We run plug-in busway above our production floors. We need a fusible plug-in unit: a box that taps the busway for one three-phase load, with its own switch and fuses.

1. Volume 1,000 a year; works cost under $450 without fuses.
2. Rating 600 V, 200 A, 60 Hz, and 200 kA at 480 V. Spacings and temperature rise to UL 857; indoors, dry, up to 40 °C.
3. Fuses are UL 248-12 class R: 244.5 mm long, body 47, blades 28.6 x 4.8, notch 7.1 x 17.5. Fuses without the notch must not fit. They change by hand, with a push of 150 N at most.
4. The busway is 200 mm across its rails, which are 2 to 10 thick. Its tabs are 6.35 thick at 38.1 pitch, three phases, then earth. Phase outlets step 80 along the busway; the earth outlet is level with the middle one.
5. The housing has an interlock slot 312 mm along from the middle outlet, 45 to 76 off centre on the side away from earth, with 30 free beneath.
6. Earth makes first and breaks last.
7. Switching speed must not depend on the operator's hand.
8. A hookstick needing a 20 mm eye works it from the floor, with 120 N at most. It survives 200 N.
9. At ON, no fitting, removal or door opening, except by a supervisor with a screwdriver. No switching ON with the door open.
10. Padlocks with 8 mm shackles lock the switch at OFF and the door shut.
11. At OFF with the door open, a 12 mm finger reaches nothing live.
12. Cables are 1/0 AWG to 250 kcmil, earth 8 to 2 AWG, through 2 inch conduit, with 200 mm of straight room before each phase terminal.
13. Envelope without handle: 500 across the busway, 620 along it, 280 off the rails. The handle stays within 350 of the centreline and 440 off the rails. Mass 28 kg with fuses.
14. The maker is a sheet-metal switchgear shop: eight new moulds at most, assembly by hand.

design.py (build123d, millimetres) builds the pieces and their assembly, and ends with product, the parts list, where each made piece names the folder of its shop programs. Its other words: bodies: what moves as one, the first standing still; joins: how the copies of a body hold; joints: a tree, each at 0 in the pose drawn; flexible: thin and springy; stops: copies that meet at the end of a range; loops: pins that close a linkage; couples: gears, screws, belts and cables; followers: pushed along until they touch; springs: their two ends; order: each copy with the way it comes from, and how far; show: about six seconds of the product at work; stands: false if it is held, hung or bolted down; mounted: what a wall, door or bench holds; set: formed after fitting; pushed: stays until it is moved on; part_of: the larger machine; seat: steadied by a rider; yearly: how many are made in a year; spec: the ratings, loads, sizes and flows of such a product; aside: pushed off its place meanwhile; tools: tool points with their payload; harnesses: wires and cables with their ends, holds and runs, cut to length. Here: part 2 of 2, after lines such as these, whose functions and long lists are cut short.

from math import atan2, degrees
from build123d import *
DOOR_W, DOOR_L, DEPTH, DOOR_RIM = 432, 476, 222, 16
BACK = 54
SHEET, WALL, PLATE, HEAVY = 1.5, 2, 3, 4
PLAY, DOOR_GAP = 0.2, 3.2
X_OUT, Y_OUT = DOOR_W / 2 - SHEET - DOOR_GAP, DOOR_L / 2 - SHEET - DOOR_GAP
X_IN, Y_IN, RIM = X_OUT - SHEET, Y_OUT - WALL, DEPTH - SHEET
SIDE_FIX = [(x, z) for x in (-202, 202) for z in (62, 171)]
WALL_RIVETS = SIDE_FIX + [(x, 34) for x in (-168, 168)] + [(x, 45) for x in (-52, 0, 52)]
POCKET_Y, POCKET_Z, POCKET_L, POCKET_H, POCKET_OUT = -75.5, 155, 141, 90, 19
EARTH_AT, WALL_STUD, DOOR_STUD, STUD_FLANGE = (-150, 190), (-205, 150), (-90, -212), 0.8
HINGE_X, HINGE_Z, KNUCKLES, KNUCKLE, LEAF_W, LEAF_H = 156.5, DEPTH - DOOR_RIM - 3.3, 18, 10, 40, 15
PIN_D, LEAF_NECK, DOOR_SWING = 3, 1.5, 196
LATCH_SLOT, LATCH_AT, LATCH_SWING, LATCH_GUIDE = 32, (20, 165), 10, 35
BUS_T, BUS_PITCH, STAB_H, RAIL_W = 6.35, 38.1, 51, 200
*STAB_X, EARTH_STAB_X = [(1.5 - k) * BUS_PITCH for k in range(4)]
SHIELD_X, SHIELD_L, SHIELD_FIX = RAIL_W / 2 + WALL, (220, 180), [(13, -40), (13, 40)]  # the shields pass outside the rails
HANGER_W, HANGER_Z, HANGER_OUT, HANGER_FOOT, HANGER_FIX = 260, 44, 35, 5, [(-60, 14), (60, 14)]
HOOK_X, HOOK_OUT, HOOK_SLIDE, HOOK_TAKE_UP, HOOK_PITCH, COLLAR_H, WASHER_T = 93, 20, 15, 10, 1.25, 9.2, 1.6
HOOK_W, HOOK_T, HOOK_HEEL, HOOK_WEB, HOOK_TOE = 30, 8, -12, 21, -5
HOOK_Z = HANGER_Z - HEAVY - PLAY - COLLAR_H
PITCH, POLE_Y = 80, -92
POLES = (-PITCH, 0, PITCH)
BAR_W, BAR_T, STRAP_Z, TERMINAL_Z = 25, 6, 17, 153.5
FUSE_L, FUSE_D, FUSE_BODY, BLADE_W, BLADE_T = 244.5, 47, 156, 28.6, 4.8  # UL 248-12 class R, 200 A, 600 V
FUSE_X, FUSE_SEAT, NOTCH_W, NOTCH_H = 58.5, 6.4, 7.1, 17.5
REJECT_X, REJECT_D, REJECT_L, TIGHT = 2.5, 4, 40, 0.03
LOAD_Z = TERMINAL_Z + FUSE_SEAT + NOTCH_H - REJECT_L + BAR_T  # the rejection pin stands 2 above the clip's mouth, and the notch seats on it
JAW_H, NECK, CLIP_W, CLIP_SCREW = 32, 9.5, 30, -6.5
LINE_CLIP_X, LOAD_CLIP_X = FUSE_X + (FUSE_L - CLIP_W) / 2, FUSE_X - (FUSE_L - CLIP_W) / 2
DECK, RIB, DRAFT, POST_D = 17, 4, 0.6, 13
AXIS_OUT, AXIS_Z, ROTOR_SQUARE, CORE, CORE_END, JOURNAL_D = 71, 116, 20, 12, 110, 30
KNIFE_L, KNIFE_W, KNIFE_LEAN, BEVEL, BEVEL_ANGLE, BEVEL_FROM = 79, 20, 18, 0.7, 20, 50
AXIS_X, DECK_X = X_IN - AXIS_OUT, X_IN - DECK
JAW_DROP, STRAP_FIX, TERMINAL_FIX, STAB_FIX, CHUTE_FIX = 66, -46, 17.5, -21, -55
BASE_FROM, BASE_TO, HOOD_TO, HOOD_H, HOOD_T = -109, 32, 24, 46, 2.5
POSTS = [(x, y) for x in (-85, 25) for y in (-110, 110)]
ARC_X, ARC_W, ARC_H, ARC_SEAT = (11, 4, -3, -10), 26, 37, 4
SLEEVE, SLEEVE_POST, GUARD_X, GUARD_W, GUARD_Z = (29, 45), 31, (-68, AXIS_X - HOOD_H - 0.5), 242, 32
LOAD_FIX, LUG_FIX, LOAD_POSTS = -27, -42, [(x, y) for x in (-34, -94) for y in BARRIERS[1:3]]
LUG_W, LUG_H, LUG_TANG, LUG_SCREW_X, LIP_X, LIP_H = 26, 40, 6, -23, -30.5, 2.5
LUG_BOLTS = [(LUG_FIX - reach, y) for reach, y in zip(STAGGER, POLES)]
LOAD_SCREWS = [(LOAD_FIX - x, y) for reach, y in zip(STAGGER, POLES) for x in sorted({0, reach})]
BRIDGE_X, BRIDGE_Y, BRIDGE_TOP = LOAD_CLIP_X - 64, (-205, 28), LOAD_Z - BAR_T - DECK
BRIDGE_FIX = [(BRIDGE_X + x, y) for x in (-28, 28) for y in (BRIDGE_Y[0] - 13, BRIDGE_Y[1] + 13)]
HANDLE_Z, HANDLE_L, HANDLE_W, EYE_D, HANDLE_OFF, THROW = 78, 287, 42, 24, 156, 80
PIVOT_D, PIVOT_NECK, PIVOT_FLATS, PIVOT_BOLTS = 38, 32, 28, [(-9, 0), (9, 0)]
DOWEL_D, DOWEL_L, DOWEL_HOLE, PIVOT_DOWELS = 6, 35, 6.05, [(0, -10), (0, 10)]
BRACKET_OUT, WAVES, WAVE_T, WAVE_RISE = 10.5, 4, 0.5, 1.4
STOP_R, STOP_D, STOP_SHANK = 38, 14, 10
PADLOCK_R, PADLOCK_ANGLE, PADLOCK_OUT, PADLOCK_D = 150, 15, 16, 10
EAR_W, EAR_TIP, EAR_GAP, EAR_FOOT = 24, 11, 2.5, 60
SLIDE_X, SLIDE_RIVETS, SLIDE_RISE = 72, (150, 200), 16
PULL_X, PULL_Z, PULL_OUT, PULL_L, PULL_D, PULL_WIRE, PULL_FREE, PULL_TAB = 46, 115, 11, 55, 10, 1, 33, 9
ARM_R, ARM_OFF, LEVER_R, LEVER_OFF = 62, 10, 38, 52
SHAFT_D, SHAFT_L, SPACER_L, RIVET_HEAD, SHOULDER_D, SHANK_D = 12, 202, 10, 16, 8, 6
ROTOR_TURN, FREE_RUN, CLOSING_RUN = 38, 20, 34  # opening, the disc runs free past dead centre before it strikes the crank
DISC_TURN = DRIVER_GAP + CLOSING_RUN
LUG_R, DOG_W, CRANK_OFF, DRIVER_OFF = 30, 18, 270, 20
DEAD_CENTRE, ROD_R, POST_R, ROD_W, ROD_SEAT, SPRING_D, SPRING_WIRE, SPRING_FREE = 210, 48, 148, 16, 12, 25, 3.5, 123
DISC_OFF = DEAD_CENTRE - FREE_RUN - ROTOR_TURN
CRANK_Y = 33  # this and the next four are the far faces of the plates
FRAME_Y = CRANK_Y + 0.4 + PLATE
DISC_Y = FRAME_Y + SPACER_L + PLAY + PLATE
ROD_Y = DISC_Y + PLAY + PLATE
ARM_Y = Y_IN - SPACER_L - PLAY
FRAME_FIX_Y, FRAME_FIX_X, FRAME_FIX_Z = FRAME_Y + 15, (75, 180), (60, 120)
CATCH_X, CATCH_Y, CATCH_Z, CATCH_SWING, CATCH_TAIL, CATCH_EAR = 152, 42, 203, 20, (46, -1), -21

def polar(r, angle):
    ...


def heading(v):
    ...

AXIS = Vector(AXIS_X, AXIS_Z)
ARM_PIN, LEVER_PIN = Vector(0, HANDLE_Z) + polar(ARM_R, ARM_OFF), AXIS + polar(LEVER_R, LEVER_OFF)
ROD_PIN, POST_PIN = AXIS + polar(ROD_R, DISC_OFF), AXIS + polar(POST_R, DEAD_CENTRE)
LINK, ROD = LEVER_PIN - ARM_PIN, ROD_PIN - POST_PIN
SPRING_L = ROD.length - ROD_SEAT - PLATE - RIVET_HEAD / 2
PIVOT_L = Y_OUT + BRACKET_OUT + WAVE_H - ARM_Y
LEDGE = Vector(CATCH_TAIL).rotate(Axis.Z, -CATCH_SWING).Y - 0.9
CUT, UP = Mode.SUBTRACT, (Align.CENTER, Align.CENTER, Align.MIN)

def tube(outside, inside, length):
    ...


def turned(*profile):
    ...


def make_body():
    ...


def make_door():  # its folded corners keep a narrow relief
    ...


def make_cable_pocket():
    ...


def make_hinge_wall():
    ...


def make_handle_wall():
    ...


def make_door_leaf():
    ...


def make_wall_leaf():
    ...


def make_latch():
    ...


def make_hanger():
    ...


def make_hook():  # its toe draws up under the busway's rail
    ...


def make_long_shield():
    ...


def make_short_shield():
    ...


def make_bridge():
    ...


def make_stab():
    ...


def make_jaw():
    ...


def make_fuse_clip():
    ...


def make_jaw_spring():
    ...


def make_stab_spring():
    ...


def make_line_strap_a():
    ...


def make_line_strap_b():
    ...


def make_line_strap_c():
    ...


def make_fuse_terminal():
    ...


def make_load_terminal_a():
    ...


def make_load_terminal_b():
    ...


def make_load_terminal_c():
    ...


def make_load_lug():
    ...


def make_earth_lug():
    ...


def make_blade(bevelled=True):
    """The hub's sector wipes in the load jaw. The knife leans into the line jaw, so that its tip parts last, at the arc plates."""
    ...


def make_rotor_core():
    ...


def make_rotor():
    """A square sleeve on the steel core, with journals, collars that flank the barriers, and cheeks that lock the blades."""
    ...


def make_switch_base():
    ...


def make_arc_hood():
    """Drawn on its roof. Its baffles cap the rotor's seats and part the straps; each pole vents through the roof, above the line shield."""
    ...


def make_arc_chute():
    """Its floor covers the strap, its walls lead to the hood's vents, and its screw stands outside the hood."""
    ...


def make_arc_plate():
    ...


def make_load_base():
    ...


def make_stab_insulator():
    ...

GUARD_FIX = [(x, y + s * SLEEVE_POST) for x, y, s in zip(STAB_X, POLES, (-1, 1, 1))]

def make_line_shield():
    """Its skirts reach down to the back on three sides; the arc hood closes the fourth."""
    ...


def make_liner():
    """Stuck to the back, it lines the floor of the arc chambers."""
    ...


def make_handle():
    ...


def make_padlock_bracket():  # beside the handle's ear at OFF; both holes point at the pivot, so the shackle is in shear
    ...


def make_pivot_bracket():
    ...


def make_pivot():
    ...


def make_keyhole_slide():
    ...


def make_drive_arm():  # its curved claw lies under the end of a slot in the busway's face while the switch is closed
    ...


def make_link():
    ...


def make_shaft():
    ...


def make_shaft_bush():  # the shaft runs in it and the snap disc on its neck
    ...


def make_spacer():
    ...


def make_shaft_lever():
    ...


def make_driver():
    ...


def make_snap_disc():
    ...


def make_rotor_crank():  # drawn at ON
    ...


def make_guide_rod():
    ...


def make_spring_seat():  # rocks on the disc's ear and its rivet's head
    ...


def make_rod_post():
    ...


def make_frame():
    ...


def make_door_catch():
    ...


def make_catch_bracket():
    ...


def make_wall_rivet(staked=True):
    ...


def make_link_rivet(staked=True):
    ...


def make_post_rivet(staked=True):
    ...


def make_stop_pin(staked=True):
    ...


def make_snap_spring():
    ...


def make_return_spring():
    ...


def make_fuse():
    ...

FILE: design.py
def hexagon(flats, z, height, mode=Mode.ADD):
    with BuildSketch(Plane.XY.offset(z)) as s:
        RegularPolygon(flats / 2, 6, major_radius=False)
    extrude(s.sketch, height, mode=mode)


def make_tapping_screw(length):
    with BuildPart() as p:
        add(turned((0.5, -length), (2.4, 3.8 - length), (2.4, 0), (4.55, 0), (4.55, 4)))
        fillet(edges().sort_by(Axis.Z)[-1], 1.6)
        with Locations(Pos(0, 0, 4), Pos(0, 0, 4) * Rot(0, 0, 90)):
            Box(4.8, 1, 4, mode=CUT)
    return p.part


def make_contact_screw(length):
    """Button head on its captive spring washer, which seats on z = 0."""
    with BuildPart() as p:
        add(turned((3, 1.6 - length), (3, 0), (5.9, 0), (5.9, 1.6), (5.25, 1.6), (5.25, 4.9)))
        fillet(edges().sort_by(Axis.Z)[-1], 2.7)
        hexagon(4, 4.9, -2, CUT)
    return p.part


def make_bolt(d, length, flats, head):
    with BuildPart() as p:
        Cylinder(d / 2, length, rotation=(180, 0, 0), align=UP)
        hexagon(flats, 0, head)
    return p.part


def make_knob_bolt(d, length, knob):
    """A star knob on a stud. It has no hex for a spanner, so a hand sets the torque."""
    with BuildPart() as p:
        Cylinder(d / 2, length, rotation=(180, 0, 0), align=UP)
        Cylinder(7, 8, align=UP)
        with Locations((0, 0, 8)):
            Cylinder(knob / 2, 12, align=UP)
        with Locations((0, 0, 8)), PolarLocations(knob / 2 + 2, 6):
            Cylinder(5, 12, align=UP, mode=CUT)
    return p.part


def make_nut(d, flats, height):
    with BuildPart() as p:
        hexagon(flats, 0, height)
        Hole(d / 2)
    return p.part


def make_lug_screw(d, length):
    with BuildPart() as p:
        Cylinder(d / 2, length, rotation=(180, 0, 0), align=UP)
        hexagon(d / 2, 0, -6, CUT)
    return p.part


def make_dowel(d, length):
    return turned((d / 2, 0), (d / 2, length))


def make_earth_stud():
    return turned((3.75, 0), (3.75, STUD_FLANGE), (3, STUD_FLANGE), (3, 12))


def make_blind_rivet():
    grip = SHEET + WALL
    with BuildPart() as p:
        with BuildSketch(Plane.XZ):
            with BuildLine():
                Polyline((1.5, 2), (1.5, 2.6), (0, 2.6), (0, -grip - 4), (2.4, -grip - 4), (3.5, -grip - 2), (3.5, -grip), (2.4, -grip),
                         (2.4, 0), (5, 0), (5, 0.5))
                RadiusArc((1.5, 2), (5, 0.5), 8)
            make_face()
        revolve(axis=Axis.Z)
    return p.part


def make_wave_washer():
    rise = WAVE_RISE / 2
    rims = [Edge.make_spline([polar(r, a) + (0, 0, rise + polar(rise, 3 * a).X) for a in range(0, 360, 10)], periodic=True) for r in (16.6, 19.8)]
    with BuildPart() as p:
        extrude(Face.make_surface_from_curves(*rims), amount=WAVE_T, dir=(0, 0, 1))
    return p.part


# Places

def at(x=0, y=0, z=0):
    return Pos(x, y, BACK + z)


def upright(point, y, angle=0):
    """A plate across the case at (x, height), its far face at y and its own z toward the hinges."""
    return at(Vector(point).X, y, Vector(point).Y) * Rot(90, 0, 0) * Rot(0, 0, angle)


def on(place, points, z=0):
    return [place * Pos(x, y, z) for x, y in points]


FLIP, ABOUT, LEFT, RIGHT = Rot(180, 0, 0), Rot(0, 0, 180), Rot(0, -90, 0), Rot(0, 90, 0)
SWITCH = at(X_IN, POLE_Y, AXIS_Z) * LEFT
ROTOR = upright(AXIS, POLE_Y, KNIFE_LEAN - ROTOR_TURN)
LOAD = at(LOAD_CLIP_X, POLE_Y, BRIDGE_TOP)
HANDLE = upright((0, HANDLE_Z), ARM_Y + PIVOT_L + HEAVY, HANDLE_OFF)
PADLOCK = upright((0, HANDLE_Z), Y_OUT, HANDLE_OFF + PADLOCK_ANGLE) * Pos(PADLOCK_R + EAR_GAP + PLATE, 0) * LEFT * Rot(0, 0, 90)
LATCH, CATCH = upright(LATCH_AT, Y_IN - PLAY), upright((CATCH_X, CATCH_Z), CATCH_Y)
HINGES = [at(x, -DOOR_L / 2, HINGE_Z) for x in (-HINGE_X, HINGE_X)]
HANGERS = [at(0, -Y_OUT) * ABOUT, at(0, Y_OUT)]
HOOKS = [h * Pos(s * HOOK_X, HOOK_OUT, HOOK_Z) * Rot(0, 0, 90 - 90 * s) for h in HANGERS for s in (-1, 1)]
INSULATORS = [at(x, POLE_Y + y, SHEET) for x, y in zip(STAB_X, POLES)]
STRAPS = [at(DECK_X, POLE_Y + y, STRAP_Z) for y in POLES]
CHUTES = [at(AXIS_X, POLE_Y + y, STRAP_Z + BAR_T) for y in POLES]
STABS = [i * Pos(0, 0, STRAP_Z - SHEET) * FLIP * Rot(0, 0, 90) for i in INSULATORS]
EARTH_STAB = at(EARTH_STAB_X, POLE_Y) * FLIP * Rot(0, 0, 90)  # on bare steel, STRAP_Z ahead of the phases: makes first, breaks last
JAWS = on(SWITCH, [(x, y) for x in (-JAW_DROP, 0) for y in POLES], DECK + BAR_T)
CLIPS = [at(x, POLE_Y + y, z) * Rot(0, 0, a) for x, z, a in ((LINE_CLIP_X, TERMINAL_Z, 180), (LOAD_CLIP_X, LOAD_Z, 0)) for y in POLES]
FUSES = [at(FUSE_X, POLE_Y + y, TERMINAL_Z + FUSE_SEAT + BLADE_W / 2) for y in POLES]
LUGS = on(LOAD, LUG_BOLTS, DECK + BAR_T) + [at(*EARTH_AT, SHEET) * Rot(0, 0, 90)]
SNAP_SPRING = upright(POST_PIN, ROD_Y - PLATE / 2, heading(ROD)) * Pos(ROD_SEAT, 0) * RIGHT
RETURN_SPRINGS = [at(PULL_X, Y_IN - PLAY - PULL_OUT, PULL_Z), CATCH * Pos(CATCH_EAR, LEDGE - WALL / 2, PULL_OUT) * RIGHT * Rot(0, 0, 90)]
WALL_PINS = [upright(p, Y_IN) for p in (LATCH_AT, (LATCH_AT[0], LATCH_AT[1] + LATCH_GUIDE), *[(SLIDE_X, z) for z in SLIDE_RIVETS])]
LINK_PINS = [upright(ARM_PIN, ARM_Y - PLATE), upright(LEVER_PIN, ARM_Y - PLATE), upright(ROD_PIN, DISC_Y) * FLIP]
POST = upright(POST_PIN, DISC_Y)
SCREWS = {
    "insulators": [i * Pos(0, y, -SHEET) * FLIP for i in INSULATORS for y in (-SLEEVE_POST, SLEEVE_POST)],
    "hood": on(SWITCH, POSTS, AXIS_OUT + HOOD_T),
    "switch": on(SWITCH * FLIP, POSTS, SHEET),
    "line shield": on(at(0, POLE_Y), GUARD_FIX, GUARD_Z + SHEET),
    "load base": on(LOAD * FLIP, LOAD_POSTS, WALL),
    "bridge": [at(x, y) * FLIP for x, y in BRIDGE_FIX],
    "wall": [upright(p, Y_OUT) * FLIP for p in SIDE_FIX],
}
FRAME_BOLTS = [at(x, FRAME_FIX_Y) * FLIP for x in FRAME_FIX_X] + [at(X_OUT, FRAME_FIX_Y, z) * RIGHT for z in FRAME_FIX_Z]
HANGER_BOLTS = [h * Pos(x, -WALL - SHEET, z) * Rot(90, 0, 0) for h in HANGERS for x, z in HANGER_FIX]
STUDS = [at(-X_IN, *WALL_STUD) * RIGHT, at(*DOOR_STUD, RIM) * FLIP]
CASE_NUTS = [*[b * FLIP * Pos(0, 0, SHEET + PLATE) for b in FRAME_BOLTS], *[b * FLIP * Pos(0, 0, SHEET + WALL + HEAVY) for b in HANGER_BOLTS],
             *[s * Pos(0, 0, STUD_FLANGE + 1) * Rot(0, 0, 30) for s in STUDS], EARTH_STAB * FLIP * Pos(0, 0, SHEET)]
BAR_SCREWS = [*on(SWITCH, [(x, y) for x in (STRAP_FIX, TERMINAL_FIX) for y in POLES], DECK + BAR_T),
              *[i * Pos(STAB_FIX, 0, STRAP_Z + BAR_T - SHEET) for i in INSULATORS], *on(LOAD, LOAD_SCREWS, DECK + BAR_T)]


def copies(piece, places, shift=Pos()):
    return [place * shift * piece for place in places]


if __name__ == "__main__":
    assembly = Compound(children=[
        at() * make_body(),  # Body-1
        at(-X_OUT - POCKET_OUT, POCKET_Y, POCKET_Z) * RIGHT * make_cable_pocket(),  # Cable pocket-1
        upright((0, 0), -Y_IN) * make_hinge_wall(),  # Hinge wall-1
        upright((0, 0), Y_OUT) * make_handle_wall(),  # Handle wall-1
        *copies(make_blind_rivet(), [upright(p, -Y_OUT) for p in WALL_RIVETS]),  # Case rivet
        at(z=DEPTH) * make_door(),  # Door-1
        *copies(make_door_leaf(), HINGES),  # Door leaf
        *copies(make_wall_leaf(), HINGES),  # Wall leaf
        *copies(make_dowel(PIN_D, KNUCKLES), HINGES, Pos(-KNUCKLES / 2, 0) * RIGHT),  # Hinge pin
        LATCH * make_latch(),  # Latch-1
        at(CATCH_X, CATCH_Y + PLAY, CATCH_Z) * make_catch_bracket(),  # Catch bracket-1
        CATCH * make_door_catch(),  # Door catch-1
        upright((0, HANDLE_Z), Y_IN - PLAY) * make_keyhole_slide(),  # Keyhole slide-1
        *copies(make_wall_rivet(), WALL_PINS + [CATCH * Pos(0, 0, -PLAY)]),  # Wall rivet
        *copies(make_return_spring(), RETURN_SPRINGS),  # Return spring
        *copies(make_hanger(), HANGERS),  # Hanger
        *copies(make_hook(), HOOKS),  # Hook
        *copies(tube(16, 8.4, WASHER_T), HOOKS, Pos(0, 0, HANGER_Z - HOOK_Z)),  # Hook washer
        *copies(make_knob_bolt(8, 45, 32), HOOKS, Pos(0, 0, HANGER_Z - HOOK_Z + WASHER_T)),  # Hook bolt
        *copies(make_nut(8, 13, COLLAR_H), [h * Pos(0, 0, z) for z in (COLLAR_H, -HOOK_T - HOOK_TAKE_UP) for h in HOOKS], FLIP),  # Collar nut
        at(SHIELD_X, POLE_Y) * make_long_shield(),  # Long shield-1
        at(-SHIELD_X, POLE_Y) * ABOUT * make_short_shield(),  # Short shield-1
        *copies(make_blind_rivet(), [at(s * (SHIELD_X + x), POLE_Y + y, -WALL) for s in (-1, 1) for x, y in SHIELD_FIX], FLIP),  # Shield rivet
        *copies(make_stab_insulator(), INSULATORS),  # Stab insulator
        *copies(make_stab(), STABS),  # Stab
        EARTH_STAB * make_stab(),  # Earth stab-1
        EARTH_STAB * Pos(0, 0, SHEET) * make_contact_screw(12),  # Earth stab screw-1
        *copies(make_stab_spring(), STABS + [EARTH_STAB], Pos(-BAR_W / 2, 0, STAB_H - NECK)),  # Stab spring
        STRAPS[0] * make_line_strap_a(),  # Line strap A-1
        STRAPS[1] * make_line_strap_b(),  # Line strap B-1
        STRAPS[2] * make_line_strap_c(),  # Line strap C-1
        at(0, POLE_Y, GUARD_Z) * make_line_shield(),  # Line shield-1
        at(0, POLE_Y, SHEET) * make_liner(),  # Liner-1
        SWITCH * make_switch_base(),  # Switch base-1
        SWITCH * Pos(0, 0, AXIS_OUT + HOOD_H) * FLIP * make_arc_hood(),  # Arc hood-1
        *copies(make_jaw(), JAWS),  # Jaw
        *copies(make_fuse_clip(), CLIPS),  # Fuse clip
        *copies(make_jaw_spring(), JAWS, Pos(-BAR_W / 2, 0, JAW_H - NECK)),  # Jaw spring
        *copies(make_jaw_spring(), CLIPS, Pos(-CLIP_W / 2, 0, JAW_H - NECK)),  # Jaw spring
        *copies(make_contact_screw(10), JAWS + [c * Pos(CLIP_SCREW, 0) for c in CLIPS] + STABS, Pos(0, 0, SHEET)),  # Contact screw
        *copies(make_arc_chute(), CHUTES),  # Arc chute
        *copies(make_arc_plate(), [c * Pos(x, 0, ARC_SEAT) for c in CHUTES for x in ARC_X], Plane.YZ.location),  # Arc plate
        *copies(make_contact_screw(12), CHUTES, Pos(CHUTE_FIX, 0, 3)),  # Chute screw
        ROTOR * make_rotor(),  # Rotor-1
        ROTOR * Rot(0, 0, 45) * make_rotor_core(),  # Rotor core-1
        *copies(make_blade(), [ROTOR * Pos(0, 0, -y) for y in POLES]),  # Blade
        *copies(make_fuse_terminal(), [at(DECK_X, POLE_Y + y, AXIS_Z) for y in POLES]),  # Fuse terminal
        *copies(make_fuse(), FUSES),  # Fuse
        at(BRIDGE_X) * make_bridge(),  # Bridge-1
        LOAD * make_load_base(),  # Load base-1
        CLIPS[3] * Pos(0, 0, -BAR_T) * make_load_terminal_a(),  # Load terminal A-1
        CLIPS[4] * Pos(0, 0, -BAR_T) * make_load_terminal_b(),  # Load terminal B-1
        CLIPS[5] * Pos(0, 0, -BAR_T) * make_load_terminal_c(),  # Load terminal C-1
        *copies(make_dowel(REJECT_D, REJECT_L), CLIPS[3:], Pos(REJECT_X, 0, -BAR_T)),  # Rejection pin
        *copies(make_load_lug(), LUGS[:3]),  # Load lug
        LUGS[3] * make_earth_lug(),  # Earth lug-1
        *copies(make_lug_screw(16, 25), LUGS[:3], Pos(LUG_SCREW_X, 0, LUG_H + 2)),  # Lug screw
        LUGS[3] * Pos(LUG_SCREW_X, 0, LUG_H + 4) * make_lug_screw(8, 16),  # Earth lug screw-1
        *copies(tube(14.8, 8.1, 2), LUGS, Pos(0, 0, LUG_TANG)),  # Lug washer
        *copies(make_bolt(8, 25, 13, 5.3), LUGS[:3], Pos(0, 0, LUG_TANG + 2)),  # Lug bolt
        LUGS[3] * Pos(0, 0, LUG_TANG + 2) * make_bolt(8, 20, 13, 5.3),  # Earth bolt-1
        *copies(make_earth_stud(), STUDS),  # Earth stud
        *copies(make_nut(8, 13, 6.8), [lug * Pos(0, 0, -t) for lug, t in zip(LUGS, [BAR_T] * 3 + [SHEET])], FLIP),  # Lug nut
        HANDLE * make_handle(),  # Handle-1
        HANDLE * Pos(STOP_R, 0, HEAVY) * make_stop_pin(),  # Stop pin-1
        HANDLE * Pos(0, 0, HEAVY) * make_pivot(),  # Pivot-1
        *copies(make_dowel(DOWEL_D, DOWEL_L), on(HANDLE, PIVOT_DOWELS, -1)),  # Pivot dowel
        *copies(make_wave_washer(), [HANDLE * Pos(0, 0, HEAVY + k * WAVE_T) for k in range(WAVES)]),  # Wave washer
        *copies(make_bolt(6, 45, 10, 4), on(HANDLE, PIVOT_BOLTS), FLIP),  # Pivot bolt
        *copies(make_nut(6, 10, 7), on(HANDLE, PIVOT_BOLTS, HEAVY + PIVOT_L + PLATE)),  # Pivot nut
        upright((0, HANDLE_Z), Y_OUT + BRACKET_OUT) * make_pivot_bracket(),  # Pivot bracket-1
        PADLOCK * make_padlock_bracket(),  # Padlock bracket-1
        upright((0, HANDLE_Z), ARM_Y, ARM_OFF) * make_drive_arm(),  # Drive arm-1
        upright(ARM_PIN, ARM_Y - PLATE - PLAY, heading(LINK)) * make_link(),  # Link-1
        upright(AXIS, ARM_Y, LEVER_OFF) * make_shaft_lever(),  # Shaft lever-1
        upright(AXIS, FRAME_Y - PLATE + SHAFT_L) * make_shaft(),  # Shaft-1
        upright(AXIS, Y_IN) * make_spacer(),  # Spacer-1
        upright(AXIS, DISC_Y) * make_shaft_bush(),  # Shaft bush-1
        upright(AXIS, ROD_Y, DRIVER_OFF) * make_driver(),  # Driver-1
        upright(AXIS, DISC_Y, DISC_OFF) * make_snap_disc(),  # Snap disc-1
        upright(POST_PIN, ROD_Y, heading(ROD)) * make_guide_rod(),  # Guide rod-1
        SNAP_SPRING * make_snap_spring(),  # Snap spring-1
        SNAP_SPRING * Pos(0, 0, SPRING_L) * make_spring_seat(),  # Spring seat-1
        POST * make_rod_post(),  # Rod post-1
        POST * FLIP * make_post_rivet(),  # Post rivet-1
        *copies(make_link_rivet(), LINK_PINS),  # Link rivet
        upright(AXIS, FRAME_Y) * make_frame(),  # Frame-1
        *copies(make_bolt(6, 16, 10, 4), FRAME_BOLTS + HANGER_BOLTS),  # Case bolt
        *copies(make_nut(6, 10, 7), CASE_NUTS),  # Case nut
        upright(AXIS, CRANK_Y, -ROTOR_TURN) * make_rotor_crank(),  # Rotor crank-1
        *copies(make_tapping_screw(13), sum(SCREWS.values(), [])),  # Screw
        *copies(make_tapping_screw(16), BAR_SCREWS),  # Bar screw
    ])


# The product

X, Y, Z = Vector(1, 0, 0), Vector(0, 1, 0), Vector(0, 0, 1)
GREY, ZINC = "#9ca1a2 paint", "zinc steel"
THREE, FOUR = (1, 2, 3), (1, 2, 3, 4)


def made(material, finish, *names, **more):
    return {n: {"folder": n.lower().replace(" ", "_"), "material": material, "finish": finish, **more} for n in names}


def sems(length):
    return {"bought": f"button head screw M6x{length} with captive spring washer", "material": "steel, class 8.8", "finish": ZINC, "grams": 4,
            "threads": [{"male": True, "d": 6, "pitch": 1, "from": [0, 0, 0], "to": [0, 0, 1.6 - length]}]}


def each(name, numbers):
    return [f"{name}-{k}" for k in numbers]


def hinge(name, parent, place, span=None, axis=-Y, **more):
    return {"name": name, "type": "hinge", "on": parent, "moves": name, "at": place.position, "axis": axis, **({"range": span} if span else {}), **more}


def slide(name, parent, place, span, axis, **more):
    return hinge(name, parent, place, span, axis, type="slide", **more)


def spring(copy, place, length, first, second):
    return {"copy": copy, "from": [first, place.position], "to": [second, (place * Pos(0, 0, length)).position]}


def put(names, way=Z, travel=40):
    return {"put": [names] if isinstance(names, str) else names, "from": way, "travel": travel}


def group(name, first, *steps):
    return {"group": name, "steps": [{"put": [first]}, *steps]}


def screw_on(what):
    keys = [key for key, places in SCREWS.items() for _ in places]
    return put([f"Screw-{k}" for k, key in enumerate(keys, 1) if key == what], Plane(SCREWS[what][0]).z_dir, 20)


def reach_in(names, *moves):
    return {"put": names, "path": [*moves, Z * 230]}


def fit_contact(copy, place, screw, bow):
    """The backing spring slides on; the screw slides in between the leaves and is driven through their mouth."""
    p = Plane(place)
    return [group(f"sprung {copy}", copy, put(bow, -p.x_dir, 25)), put(f"@sprung {copy}", p.z_dir),
            {"put": [screw], "path": [p.z_dir * (10.5 if "Earth" in copy else 8.5), p.x_dir * (30 if "clip" in copy else 19), p.z_dir * 60]}]


product = {
    "name": "Fusible busway plug-in unit, 200 A 600 V",
    "yearly": 1000,
    "part_of": "plug-in busway",
    "stands": False,
    "mounted": ["Hanger-1", "Hanger-2"],
    "pieces": {
        **made("steel DC01", GREY, "Body", "Door", "Cable pocket", "Hinge wall", "Handle wall", "Pivot bracket", "Padlock bracket", "Catch bracket"),
        **made("steel DC01", ZINC, "Latch", "Long shield", "Short shield", "Bridge", "Arc plate"),
        **made("mild steel S235", ZINC, "Spacer", "Guide rod", "Spring seat"),
        **made("structural steel S355", ZINC, "Hook", threads=[{"male": False, "d": 8, "pitch": HOOK_PITCH, "from": [0, 0, 0], "to": [0, 0, -HOOK_T]}]),
        **made("structural steel S355", ZINC, "Handle", "Hanger", "Keyhole slide", "Drive arm", "Link", "Shaft lever", "Shaft", "Driver",
               "Snap disc", "Frame", "Shaft bush", "Rotor core", "Rotor crank"),
        **made("structural steel S355", GREY, "Door catch"),
        **made("free-cutting steel 11SMnPb30", ZINC, "Pivot", "Rod post"),
        **made("cold-heading steel C10C", ZINC, "Wall rivet", "Link rivet", "Post rivet", "Stop pin", set=True),
        **made("stainless steel 304", "stainless steel", "Door leaf", "Wall leaf"),
        **made("spring steel", "blackened steel", "Snap spring", "Return spring"),
        **made("spring steel", "blackened steel", "Jaw spring", "Stab spring", flexible=True),
        **made("copper CuCr1Zr", "silver", "Stab", "Jaw", "Fuse clip"),
        **made("copper CuCr1Zr", "silver", "Earth stab", folder="stab"),
        **made("copper ETP", "silver", "Blade"),
        **made("copper ETP", "tin", "Line strap A", "Line strap B", "Line strap C", "Fuse terminal",
               "Load terminal A", "Load terminal B", "Load terminal C"),
        **made("aluminium 6061-T6", "tin", "Load lug", "Earth lug"),
        **made("BMC", "black plastic", "Switch base", "Load base"),
        **made("BMC", "#8a3324 plastic", "Arc chute"),
        **made("SMC", "#8a3324 plastic", "Rotor"),
        **made("PBT-GF30 V0", "dark grey plastic", "Arc hood", "Stab insulator"),
        **made("PC V0", "black plastic", "Line shield"),
        **made("aramid paper", "#e3d7b4 plastic", "Liner"),
        # copper blades and caps on a sand-filled glass-fibre tube
        "Fuse": {"bought": "class R cartridge fuse 200 A 600 V 200 kA", "material": "copper", "finish": "#d9cfb0 plastic", "grams": 700},
        **{name: {"bought": "steel blind rivet 4.8 x 8, dome, grip 2 to 4", "material": "mild steel", "finish": finish, "grams": 2.6, "set": True}
           for name, finish in (("Case rivet", GREY), ("Shield rivet", ZINC))},
        "Wave washer": {"bought": "wave spring washer for bearing 6203, 39.6 x 33.2 x 0.5, 70 N", "material": "spring steel",
                        "finish": "bright steel", "grams": 1.4, "flexible": True},
        "Lug washer": {"bought": "spring lock washer M8, DIN 127 B, 8.1 x 14.8 x 2", "material": ZINC, "finish": ZINC, "grams": 1.6},
        "Earth stud": {"bought": "weld stud ISO 13918 PT M6x12", "material": "mild steel", "finish": "copper", "grams": 2.5,
                       "threads": [{"male": True, "d": 6, "pitch": 1, "from": [0, 0, STUD_FLANGE], "to": [0, 0, 12]}]},
        "Contact screw": sems(10),
        "Chute screw": sems(12),
        "Earth stab screw": sems(12),
        # nylon grip on a steel stud; the hub is one piece with the stud, because the box hangs on it
        "Hook bolt": {"bought": "star knob 32 with steel stud M8x45", "material": "mild steel", "finish": "black plastic", "grams": 30,
                      "threads": [{"male": True, "d": 8, "pitch": HOOK_PITCH, "from": [0, 0, 0], "to": [0, 0, -45]}]},
        **{name: {"bought": size} for name, size in {
            "Screw": "TAPPING 4.8x13", "Bar screw": "TAPPING 4.8x16", "Hinge pin": "ISO2338 3x18", "Rejection pin": "ISO2338 4x40",
            "Lug bolt": "ISO4017 M8x25", "Lug nut": "ISO4032 M8", "Lug screw": "ISO4026 M16x25",
            "Hook washer": "ISO7089 M8", "Earth bolt": "ISO4017 M8x20", "Case bolt": "ISO4017 M6x16", "Case nut": "ISO7040 M6",
            "Pivot bolt": "ISO4017 M6x45", "Pivot nut": "ISO7040 M6", "Collar nut": "ISO7040 M8", "Pivot dowel": "ISO2338 6x35",
            "Earth lug screw": "ISO4026 M8x16"}.items()},
    },
    "bodies": {
        "case": ["Body-1"],
        "door": ["Door-1", *each("Door leaf", (1, 2)), *each("Hinge pin", (1, 2)), "Catch bracket-1", "Wall rivet-5", "Return spring-2",
                 "Earth stud-2", "Case nut-10"],
        "catch": ["Door catch-1"],
        "latch": ["Latch-1"],
        "keyhole": ["Keyhole slide-1"],
        "handle": ["Handle-1", "Stop pin-1", "Pivot-1", *each("Pivot bolt", (1, 2)), *each("Pivot nut", (1, 2)), *each("Pivot dowel", (1, 2)),
                   "Drive arm-1", "Link rivet-1"],
        "link": ["Link-1"],
        "shaft": ["Shaft-1", "Shaft lever-1", "Driver-1", "Link rivet-2"],
        "disc": ["Snap disc-1", "Link rivet-3"],
        "seat": ["Spring seat-1"],
        "rod": ["Guide rod-1"],
        "rotor": ["Rotor-1", "Rotor core-1", *each("Blade", THREE), "Rotor crank-1"],
        **{f"fuse {k}": [f"Fuse-{k}"] for k in THREE},
        **{f"slot {k}": [f"Hook washer-{k}"] for k in FOUR},
        **{f"bolt {k}": [f"Hook bolt-{k}", *each("Collar nut", (k, k + 4))] for k in FOUR},
        **{f"hook {k}": [f"Hook-{k}"] for k in FOUR},
    },
    "joins": [
        # stitch and fillet welds
        ["Cable pocket-1", "Body-1", "weld"], ["Pivot bracket-1", "Handle wall-1", "weld"], ["Padlock bracket-1", "Handle wall-1", "weld"],
        ["Shaft lever-1", "Shaft-1", "weld"], ["Driver-1", "Shaft-1", "weld"], ["Shaft bush-1", "Frame-1", "weld"],
        # stud and spot welds
        ["Earth stud-1", "Body-1", "weld"], ["Earth stud-2", "Door-1", "weld"], ["Catch bracket-1", "Door-1", "weld"],
        *[[f"{leaf}-{k}", sheet, "weld"] for leaf, sheet in (("Door leaf", "Door-1"), ("Wall leaf", "Hinge wall-1")) for k in (1, 2)],
        *[[f"Hinge pin-{k}", f"Door leaf-{k}", "crimp"] for k in (1, 2)],
        *[[f"Wall rivet-{k}", plate, "stake"] for k, plate in enumerate(["Handle wall-1"] * 4 + ["Catch bracket-1"], 1)],
        *[[f"Link rivet-{k}", plate, "stake"] for k, plate in enumerate(["Drive arm-1", "Shaft lever-1", "Snap disc-1"], 1)],
        ["Stop pin-1", "Handle-1", "stake"], ["Post rivet-1", "Frame-1", "stake"], ["Liner-1", "Body-1", "glue"],
        *[["Rotor-1", insert, "overmould"] for insert in ("Rotor core-1", *each("Blade", THREE))],
        *[[f"Rejection pin-{k}", f"Load terminal {'ABC'[k - 1]}-1", "press"] for k in THREE],
        *[[f"Pivot dowel-{k}", "Pivot-1", "press"] for k in (1, 2)],
        *[[f"Jaw spring-{k}", jaw, "clamp"] for k, jaw in enumerate(each("Jaw", range(1, 7)) + each("Fuse clip", range(1, 7)), 1)],
        *[[f"Stab spring-{k}", stab, "clamp"] for k, stab in enumerate(each("Stab", THREE) + ["Earth stab-1"], 1)],
    ],
    "joints": [
        # all four nested washers press, with 280 N; the handle turns only while the door is shut
        hinge("handle", "case", HANDLE, [0, THROW], Y, holds_by=["Wave washer-1", "Handle-1"]),
        hinge("link", "handle", LINK_PINS[0]),
        hinge("shaft", "case", upright(AXIS, FRAME_Y)),
        hinge("disc", "case", upright(AXIS, DISC_Y), [0, DISC_TURN]),
        hinge("rotor", "case", ROTOR, [0, ROTOR_TURN]),
        # rod and seat have no stops of their own: the disc's rivet bounds their travel
        hinge("rod", "case", POST, [-33, 1]),
        slide("seat", "rod", SNAP_SPRING * Pos(0, 0, SPRING_L), [-30, 1], Plane(SNAP_SPRING).z_dir),
        hinge("latch", "case", LATCH, [0, LATCH_SWING]),
        hinge("door", "case", HINGES[0], [0, DOOR_SWING], X, after={"latch": LATCH_SWING}, holds_by="hand"),
        hinge("catch", "door", CATCH, [0, CATCH_SWING], Y),
        slide("keyhole", "case", WALL_PINS[2], [0, SLIDE_RISE], Z),
        # the sprung clips grip a seated fuse; the hand holds it only once it is out of them
        *[slide(f"fuse {k}", "case", place, [0, 70], Z, comes_out=True, after={"latch": LATCH_SWING, "door": 120}, holds_by="hand")
          for k, place in enumerate(FUSES, 1)],
        # the bolt's shank runs in the slot, and the washer grips once the hook is tight on a rail
        *[slide(f"slot {k}", "case", place, [0, HOOK_SLIDE], Plane(place).x_dir, holds_by=[f"Hook washer-{k}", f"Hanger-{(k + 1) // 2}"])
          for k, place in enumerate(HOOKS, 1)],
        *[hinge(f"bolt {k}", f"slot {k}", place, [0, 360 * HOOK_TAKE_UP / HOOK_PITCH], Z, holds_by=[f"Hook bolt-{k}", f"Hook-{k}"])
          for k, place in enumerate(HOOKS, 1)],
        *[slide(f"hook {k}", f"slot {k}", place, [-HOOK_TAKE_UP, 0], Z) for k, place in enumerate(HOOKS, 1)],
    ],
    "loops": [{"between": ["link", "shaft"], "at": LINK_PINS[1].position, "axis": Y}],
    "couples": [{"follows": f"hook {k}", "drive": f"bolt {k}", "ratio": -HOOK_PITCH / 360, "between": [f"Hook-{k}", f"Hook bolt-{k}"]} for k in FOUR],
    # the driver pushes the disc only to dead centre; from there the spring throws it ahead, with 10 N m or more at the jaws
    "followers": [{"joint": "disc", "between": ["Snap disc-1", "Driver-1"], "pushed": True},
                  {"joint": "rotor", "between": ["Rotor crank-1", "Snap disc-1"], "pushed": True},
                  {"joint": "rod", "between": ["Guide rod-1", "Link rivet-3"], "pushed": True},
                  {"joint": "seat", "between": ["Spring seat-1", "Link rivet-3"], "toward": 1},
                  {"joint": "keyhole", "between": ["Keyhole slide-1", "Door-1"], "toward": 1}],
    "stops": [{"joint": joint, "at": value, "between": [a, b]} for joint, values, a, b in (
        ("handle", (0, THROW), "Stop pin-1", "Pivot bracket-1"), ("rotor", (0, ROTOR_TURN), "Rotor crank-1", "Frame-1"),
        ("latch", (0, LATCH_SWING), "Latch-1", "Wall rivet-2"), ("keyhole", (0, SLIDE_RISE), "Keyhole slide-1", "Wall rivet-3"),
        ("door", (0,), "Door-1", "Body-1"), ("door", (DOOR_SWING,), "Door-1", "Hinge wall-1"),
        ("catch", (0,), "Door catch-1", "Door-1"), ("catch", (CATCH_SWING,), "Door catch-1", "Catch bracket-1")) for value in values],
    "springs": [spring("Snap spring-1", SNAP_SPRING, SPRING_L, "rod", "seat"),
                spring("Return spring-1", RETURN_SPRINGS[0], PULL_L, "keyhole", "latch"),
                spring("Return spring-2", RETURN_SPRINGS[1], PULL_L, "catch", "door")],
    "order": [
        {"put": ["Body-1"]}, put("Cable pocket-1", -X), put("Earth stud-1", X),
        group("hinge wall", "Hinge wall-1", put(each("Wall leaf", (1, 2)), -Y)), put("@hinge wall", -Y),
        put(each("Case rivet", range(1, len(WALL_RIVETS) + 1)), -Y),
        # hook and nuts are held in line while their bolt is screwed through them
        *[group(f"hanger {k}", f"Hanger-{k}", put(each("Hook", pair), way), put(each("Collar nut", [*pair, *[j + 4 for j in pair]]), way),
                put(each("Hook washer", pair)), put(each("Hook bolt", pair), Z, 50)) for k, pair, way in ((1, (1, 2), -Y), (2, (3, 4), Y))],
        put("@hanger 1", -Y), put(each("Case bolt", (5, 6)), Y), put(each("Case nut", (5, 6)), -Y),
        put(["Long shield-1", "Short shield-1"], -Z), put(each("Shield rivet", FOUR), -Z), put("Liner-1"),
        *fit_contact("Earth stab-1", EARTH_STAB, "Earth stab screw-1", "Stab spring-4"), put("Case nut-11"),
        put(each("Stab insulator", THREE)), screw_on("insulators"),
        *[group(f"chute {k}", f"Arc chute-{k}", put(each("Arc plate", range(4 * k - 3, 4 * k + 1)))) for k in THREE],
        *[group(f"line {k}", f"Line strap {'ABC'[k - 1]}-1",
                *fit_contact(f"Stab-{k}", STABS[k - 1], f"Contact screw-{k + 12}", f"Stab spring-{k}"),
                *fit_contact(f"Jaw-{k}", JAWS[k - 1], f"Contact screw-{k}", f"Jaw spring-{k}"), put(f"@chute {k}")) for k in THREE],
        *[group(f"terminal {k}", f"Fuse terminal-{k}", *fit_contact(f"Jaw-{k + 3}", JAWS[k + 2], f"Contact screw-{k + 3}", f"Jaw spring-{k + 3}"),
                *fit_contact(f"Fuse clip-{k}", CLIPS[k - 1], f"Contact screw-{k + 6}", f"Jaw spring-{k + 6}")) for k in THREE],
        # core and blades go in as inserts in the mould
        group("rotor", "Rotor-1", put(each("Blade", THREE)), put("Rotor core-1", Y, 250), put("Rotor crank-1", Y)),
        group("switch", "Switch base-1", *[put(f"@{bar} {k}", -X, 80) for bar in ("line", "terminal") for k in THREE],
              put(each("Bar screw", range(1, 7)), -X, 20), put("@rotor", -X, 120), put("Arc hood-1", -X, 80), screw_on("hood"),
              put(each("Chute screw", THREE))),
        put("@switch", Z, 280), screw_on("switch"), put(each("Bar screw", (7, 8, 9))),
        put("Line shield-1", Z, 200), screw_on("line shield"),
        *[group(f"load {k}", f"Load terminal {'ABC'[k - 1]}-1",
                *fit_contact(f"Fuse clip-{k + 3}", CLIPS[k + 2], f"Contact screw-{k + 9}", f"Jaw spring-{k + 9}"), put(f"Rejection pin-{k}", -Z),
                put(f"Load lug-{k}"), put(f"Lug washer-{k}"), put(f"Lug bolt-{k}"), put(f"Lug nut-{k}", -Z)) for k in THREE],
        group("bridge", "Bridge-1", put("Load base-1"), screw_on("load base"), *[put(f"@load {k}") for k in THREE],
              put(each("Bar screw", range(10, 15)))),
        reach_in(["@bridge"], Z * 3, Y * 3), screw_on("bridge"),
        put("Earth lug-1"), put("Lug washer-4"), put("Earth bolt-1"), put("Lug nut-4", -Z), put([*each("Lug screw", THREE), "Earth lug screw-1"]),
        group("snap", "Guide rod-1", *[put(copy, Plane(SNAP_SPRING).z_dir, 120) for copy in ("Snap spring-1", "Spring seat-1")],
              put("Snap disc-1", -Y), put("Link rivet-3", Y)),
        group("frame", "Frame-1", put("Shaft bush-1", Y), put("Rod post-1", Y), put("@snap", Y), put("Post rivet-1", Y)),
        reach_in(["@frame"], Y * 40), put(each("Case bolt", (1, 2)), -Z), put(each("Case bolt", (3, 4)), X),
        reach_in(each("Case nut", (1, 2)), Z * 13, Y * 40), reach_in(each("Case nut", (3, 4)), X * -13, Y * 40),
        group("shaft", "Shaft-1", put("Driver-1", -Y), put("Shaft lever-1", Y), put("Link-1", -Y), put("Link rivet-2", -Y),
              put("Drive arm-1", Y), put("Link rivet-1", -Y), put("Spacer-1", Y)),
        put("@shaft", Y, 220),
        group("pivot", "Pivot-1", put(each("Pivot dowel", (1, 2)), Y)),
        group("handle wall", "Handle wall-1", put(["Pivot bracket-1", "Padlock bracket-1"], Y), put(["Latch-1", "Keyhole slide-1"], -Y),
              put(each("Wall rivet", FOUR), -Y), put("Return spring-1", -Y), put("@pivot", -Y)),
        put("@handle wall", Y), screw_on("wall"), *[put(f"Wave washer-{WAVES - k}", Y) for k in range(WAVES)],
        group("handle", "Handle-1", put("Stop pin-1", -Y)), put("@handle", Y),
        put(each("Pivot bolt", (1, 2)), Y, 50), put(each("Pivot nut", (1, 2)), -Y),
        put("@hanger 2", Y), reach_in(each("Case bolt", (7, 8)), Y * -40), put(each("Case nut", (7, 8)), Y),
        put(each("Fuse", THREE), Z, 80),
        group("door", "Door-1", put(each("Door leaf", (1, 2)), -Z), put(["Catch bracket-1", "Earth stud-2"], -Z), put("Door catch-1", -Y),
              put("Wall rivet-5", -Y), put("Return spring-2", -Y), put("Case nut-10", -Z)),
        put("Case nut-9", X),  # both stud nuts are tightened over the earth lead once the door hangs
        # the latch swings aside on its rivet
        {**put("@door", Z, 80), "aside": {"Latch-1": X * -10}}, put(each("Hinge pin", (1, 2)), X, 20),
    ],
    "harnesses": [{
        "name": "Door earth",
        "ends": {end: {"on": f"Earth stud-{k}", "by": "ring M6", "at": (place * Pos(0, 0, STUD_FLANGE)).position, "out": out, "row": Plane(place).z_dir}
                 for k, end, place, out in zip((1, 2), ("case", "door"), STUDS, (Z, -X))},
        "runs": [["case", 170, at(-160, -218, 190).position, "door"]],  # its slack lies along the hinge wall, away from the lugs
        "wires": [["PE", "case.1", "door.1", "6 mm2 flex green-yellow"]],
    }],
    "show": [{"move": {"handle": THROW}, "seconds": 1.2}, {"move": {"handle": 0}, "seconds": 1.2},
             {"move": {"latch": LATCH_SWING}, "seconds": 0.4}, {"move": {"door": 175}, "seconds": 2.2}, {"move": {"latch": 0}, "seconds": 1}],
    "spec": {
        "volts": 600, "amps": 200, "hz": 60, "ka": 200, "watts_lost": 100, "grams": 23000,  # 200 kA holds at 480 V
        "mates": [["Load lug-1", "lug M8"], ["Earth lug-1", "lug M8"], ["Stab-1", "busway bar 6.35"], ["Earth stab-1", "busway bar 6.35"],
                  ["Fuse clip-1", "class R 200 A 600 V"]],
        "swap": {"pull": [0, 0, 1], "grip": "Fuse-1", "release": "latch", "live": False, "tools": False},
        "work": [{"drive": "handle", "by": "arm", "out": "rotor", "travel": ROTOR_TURN, "newtons": 7600}],
        "loads": [{"joint": "handle", "newtons": 200}],
    },
}
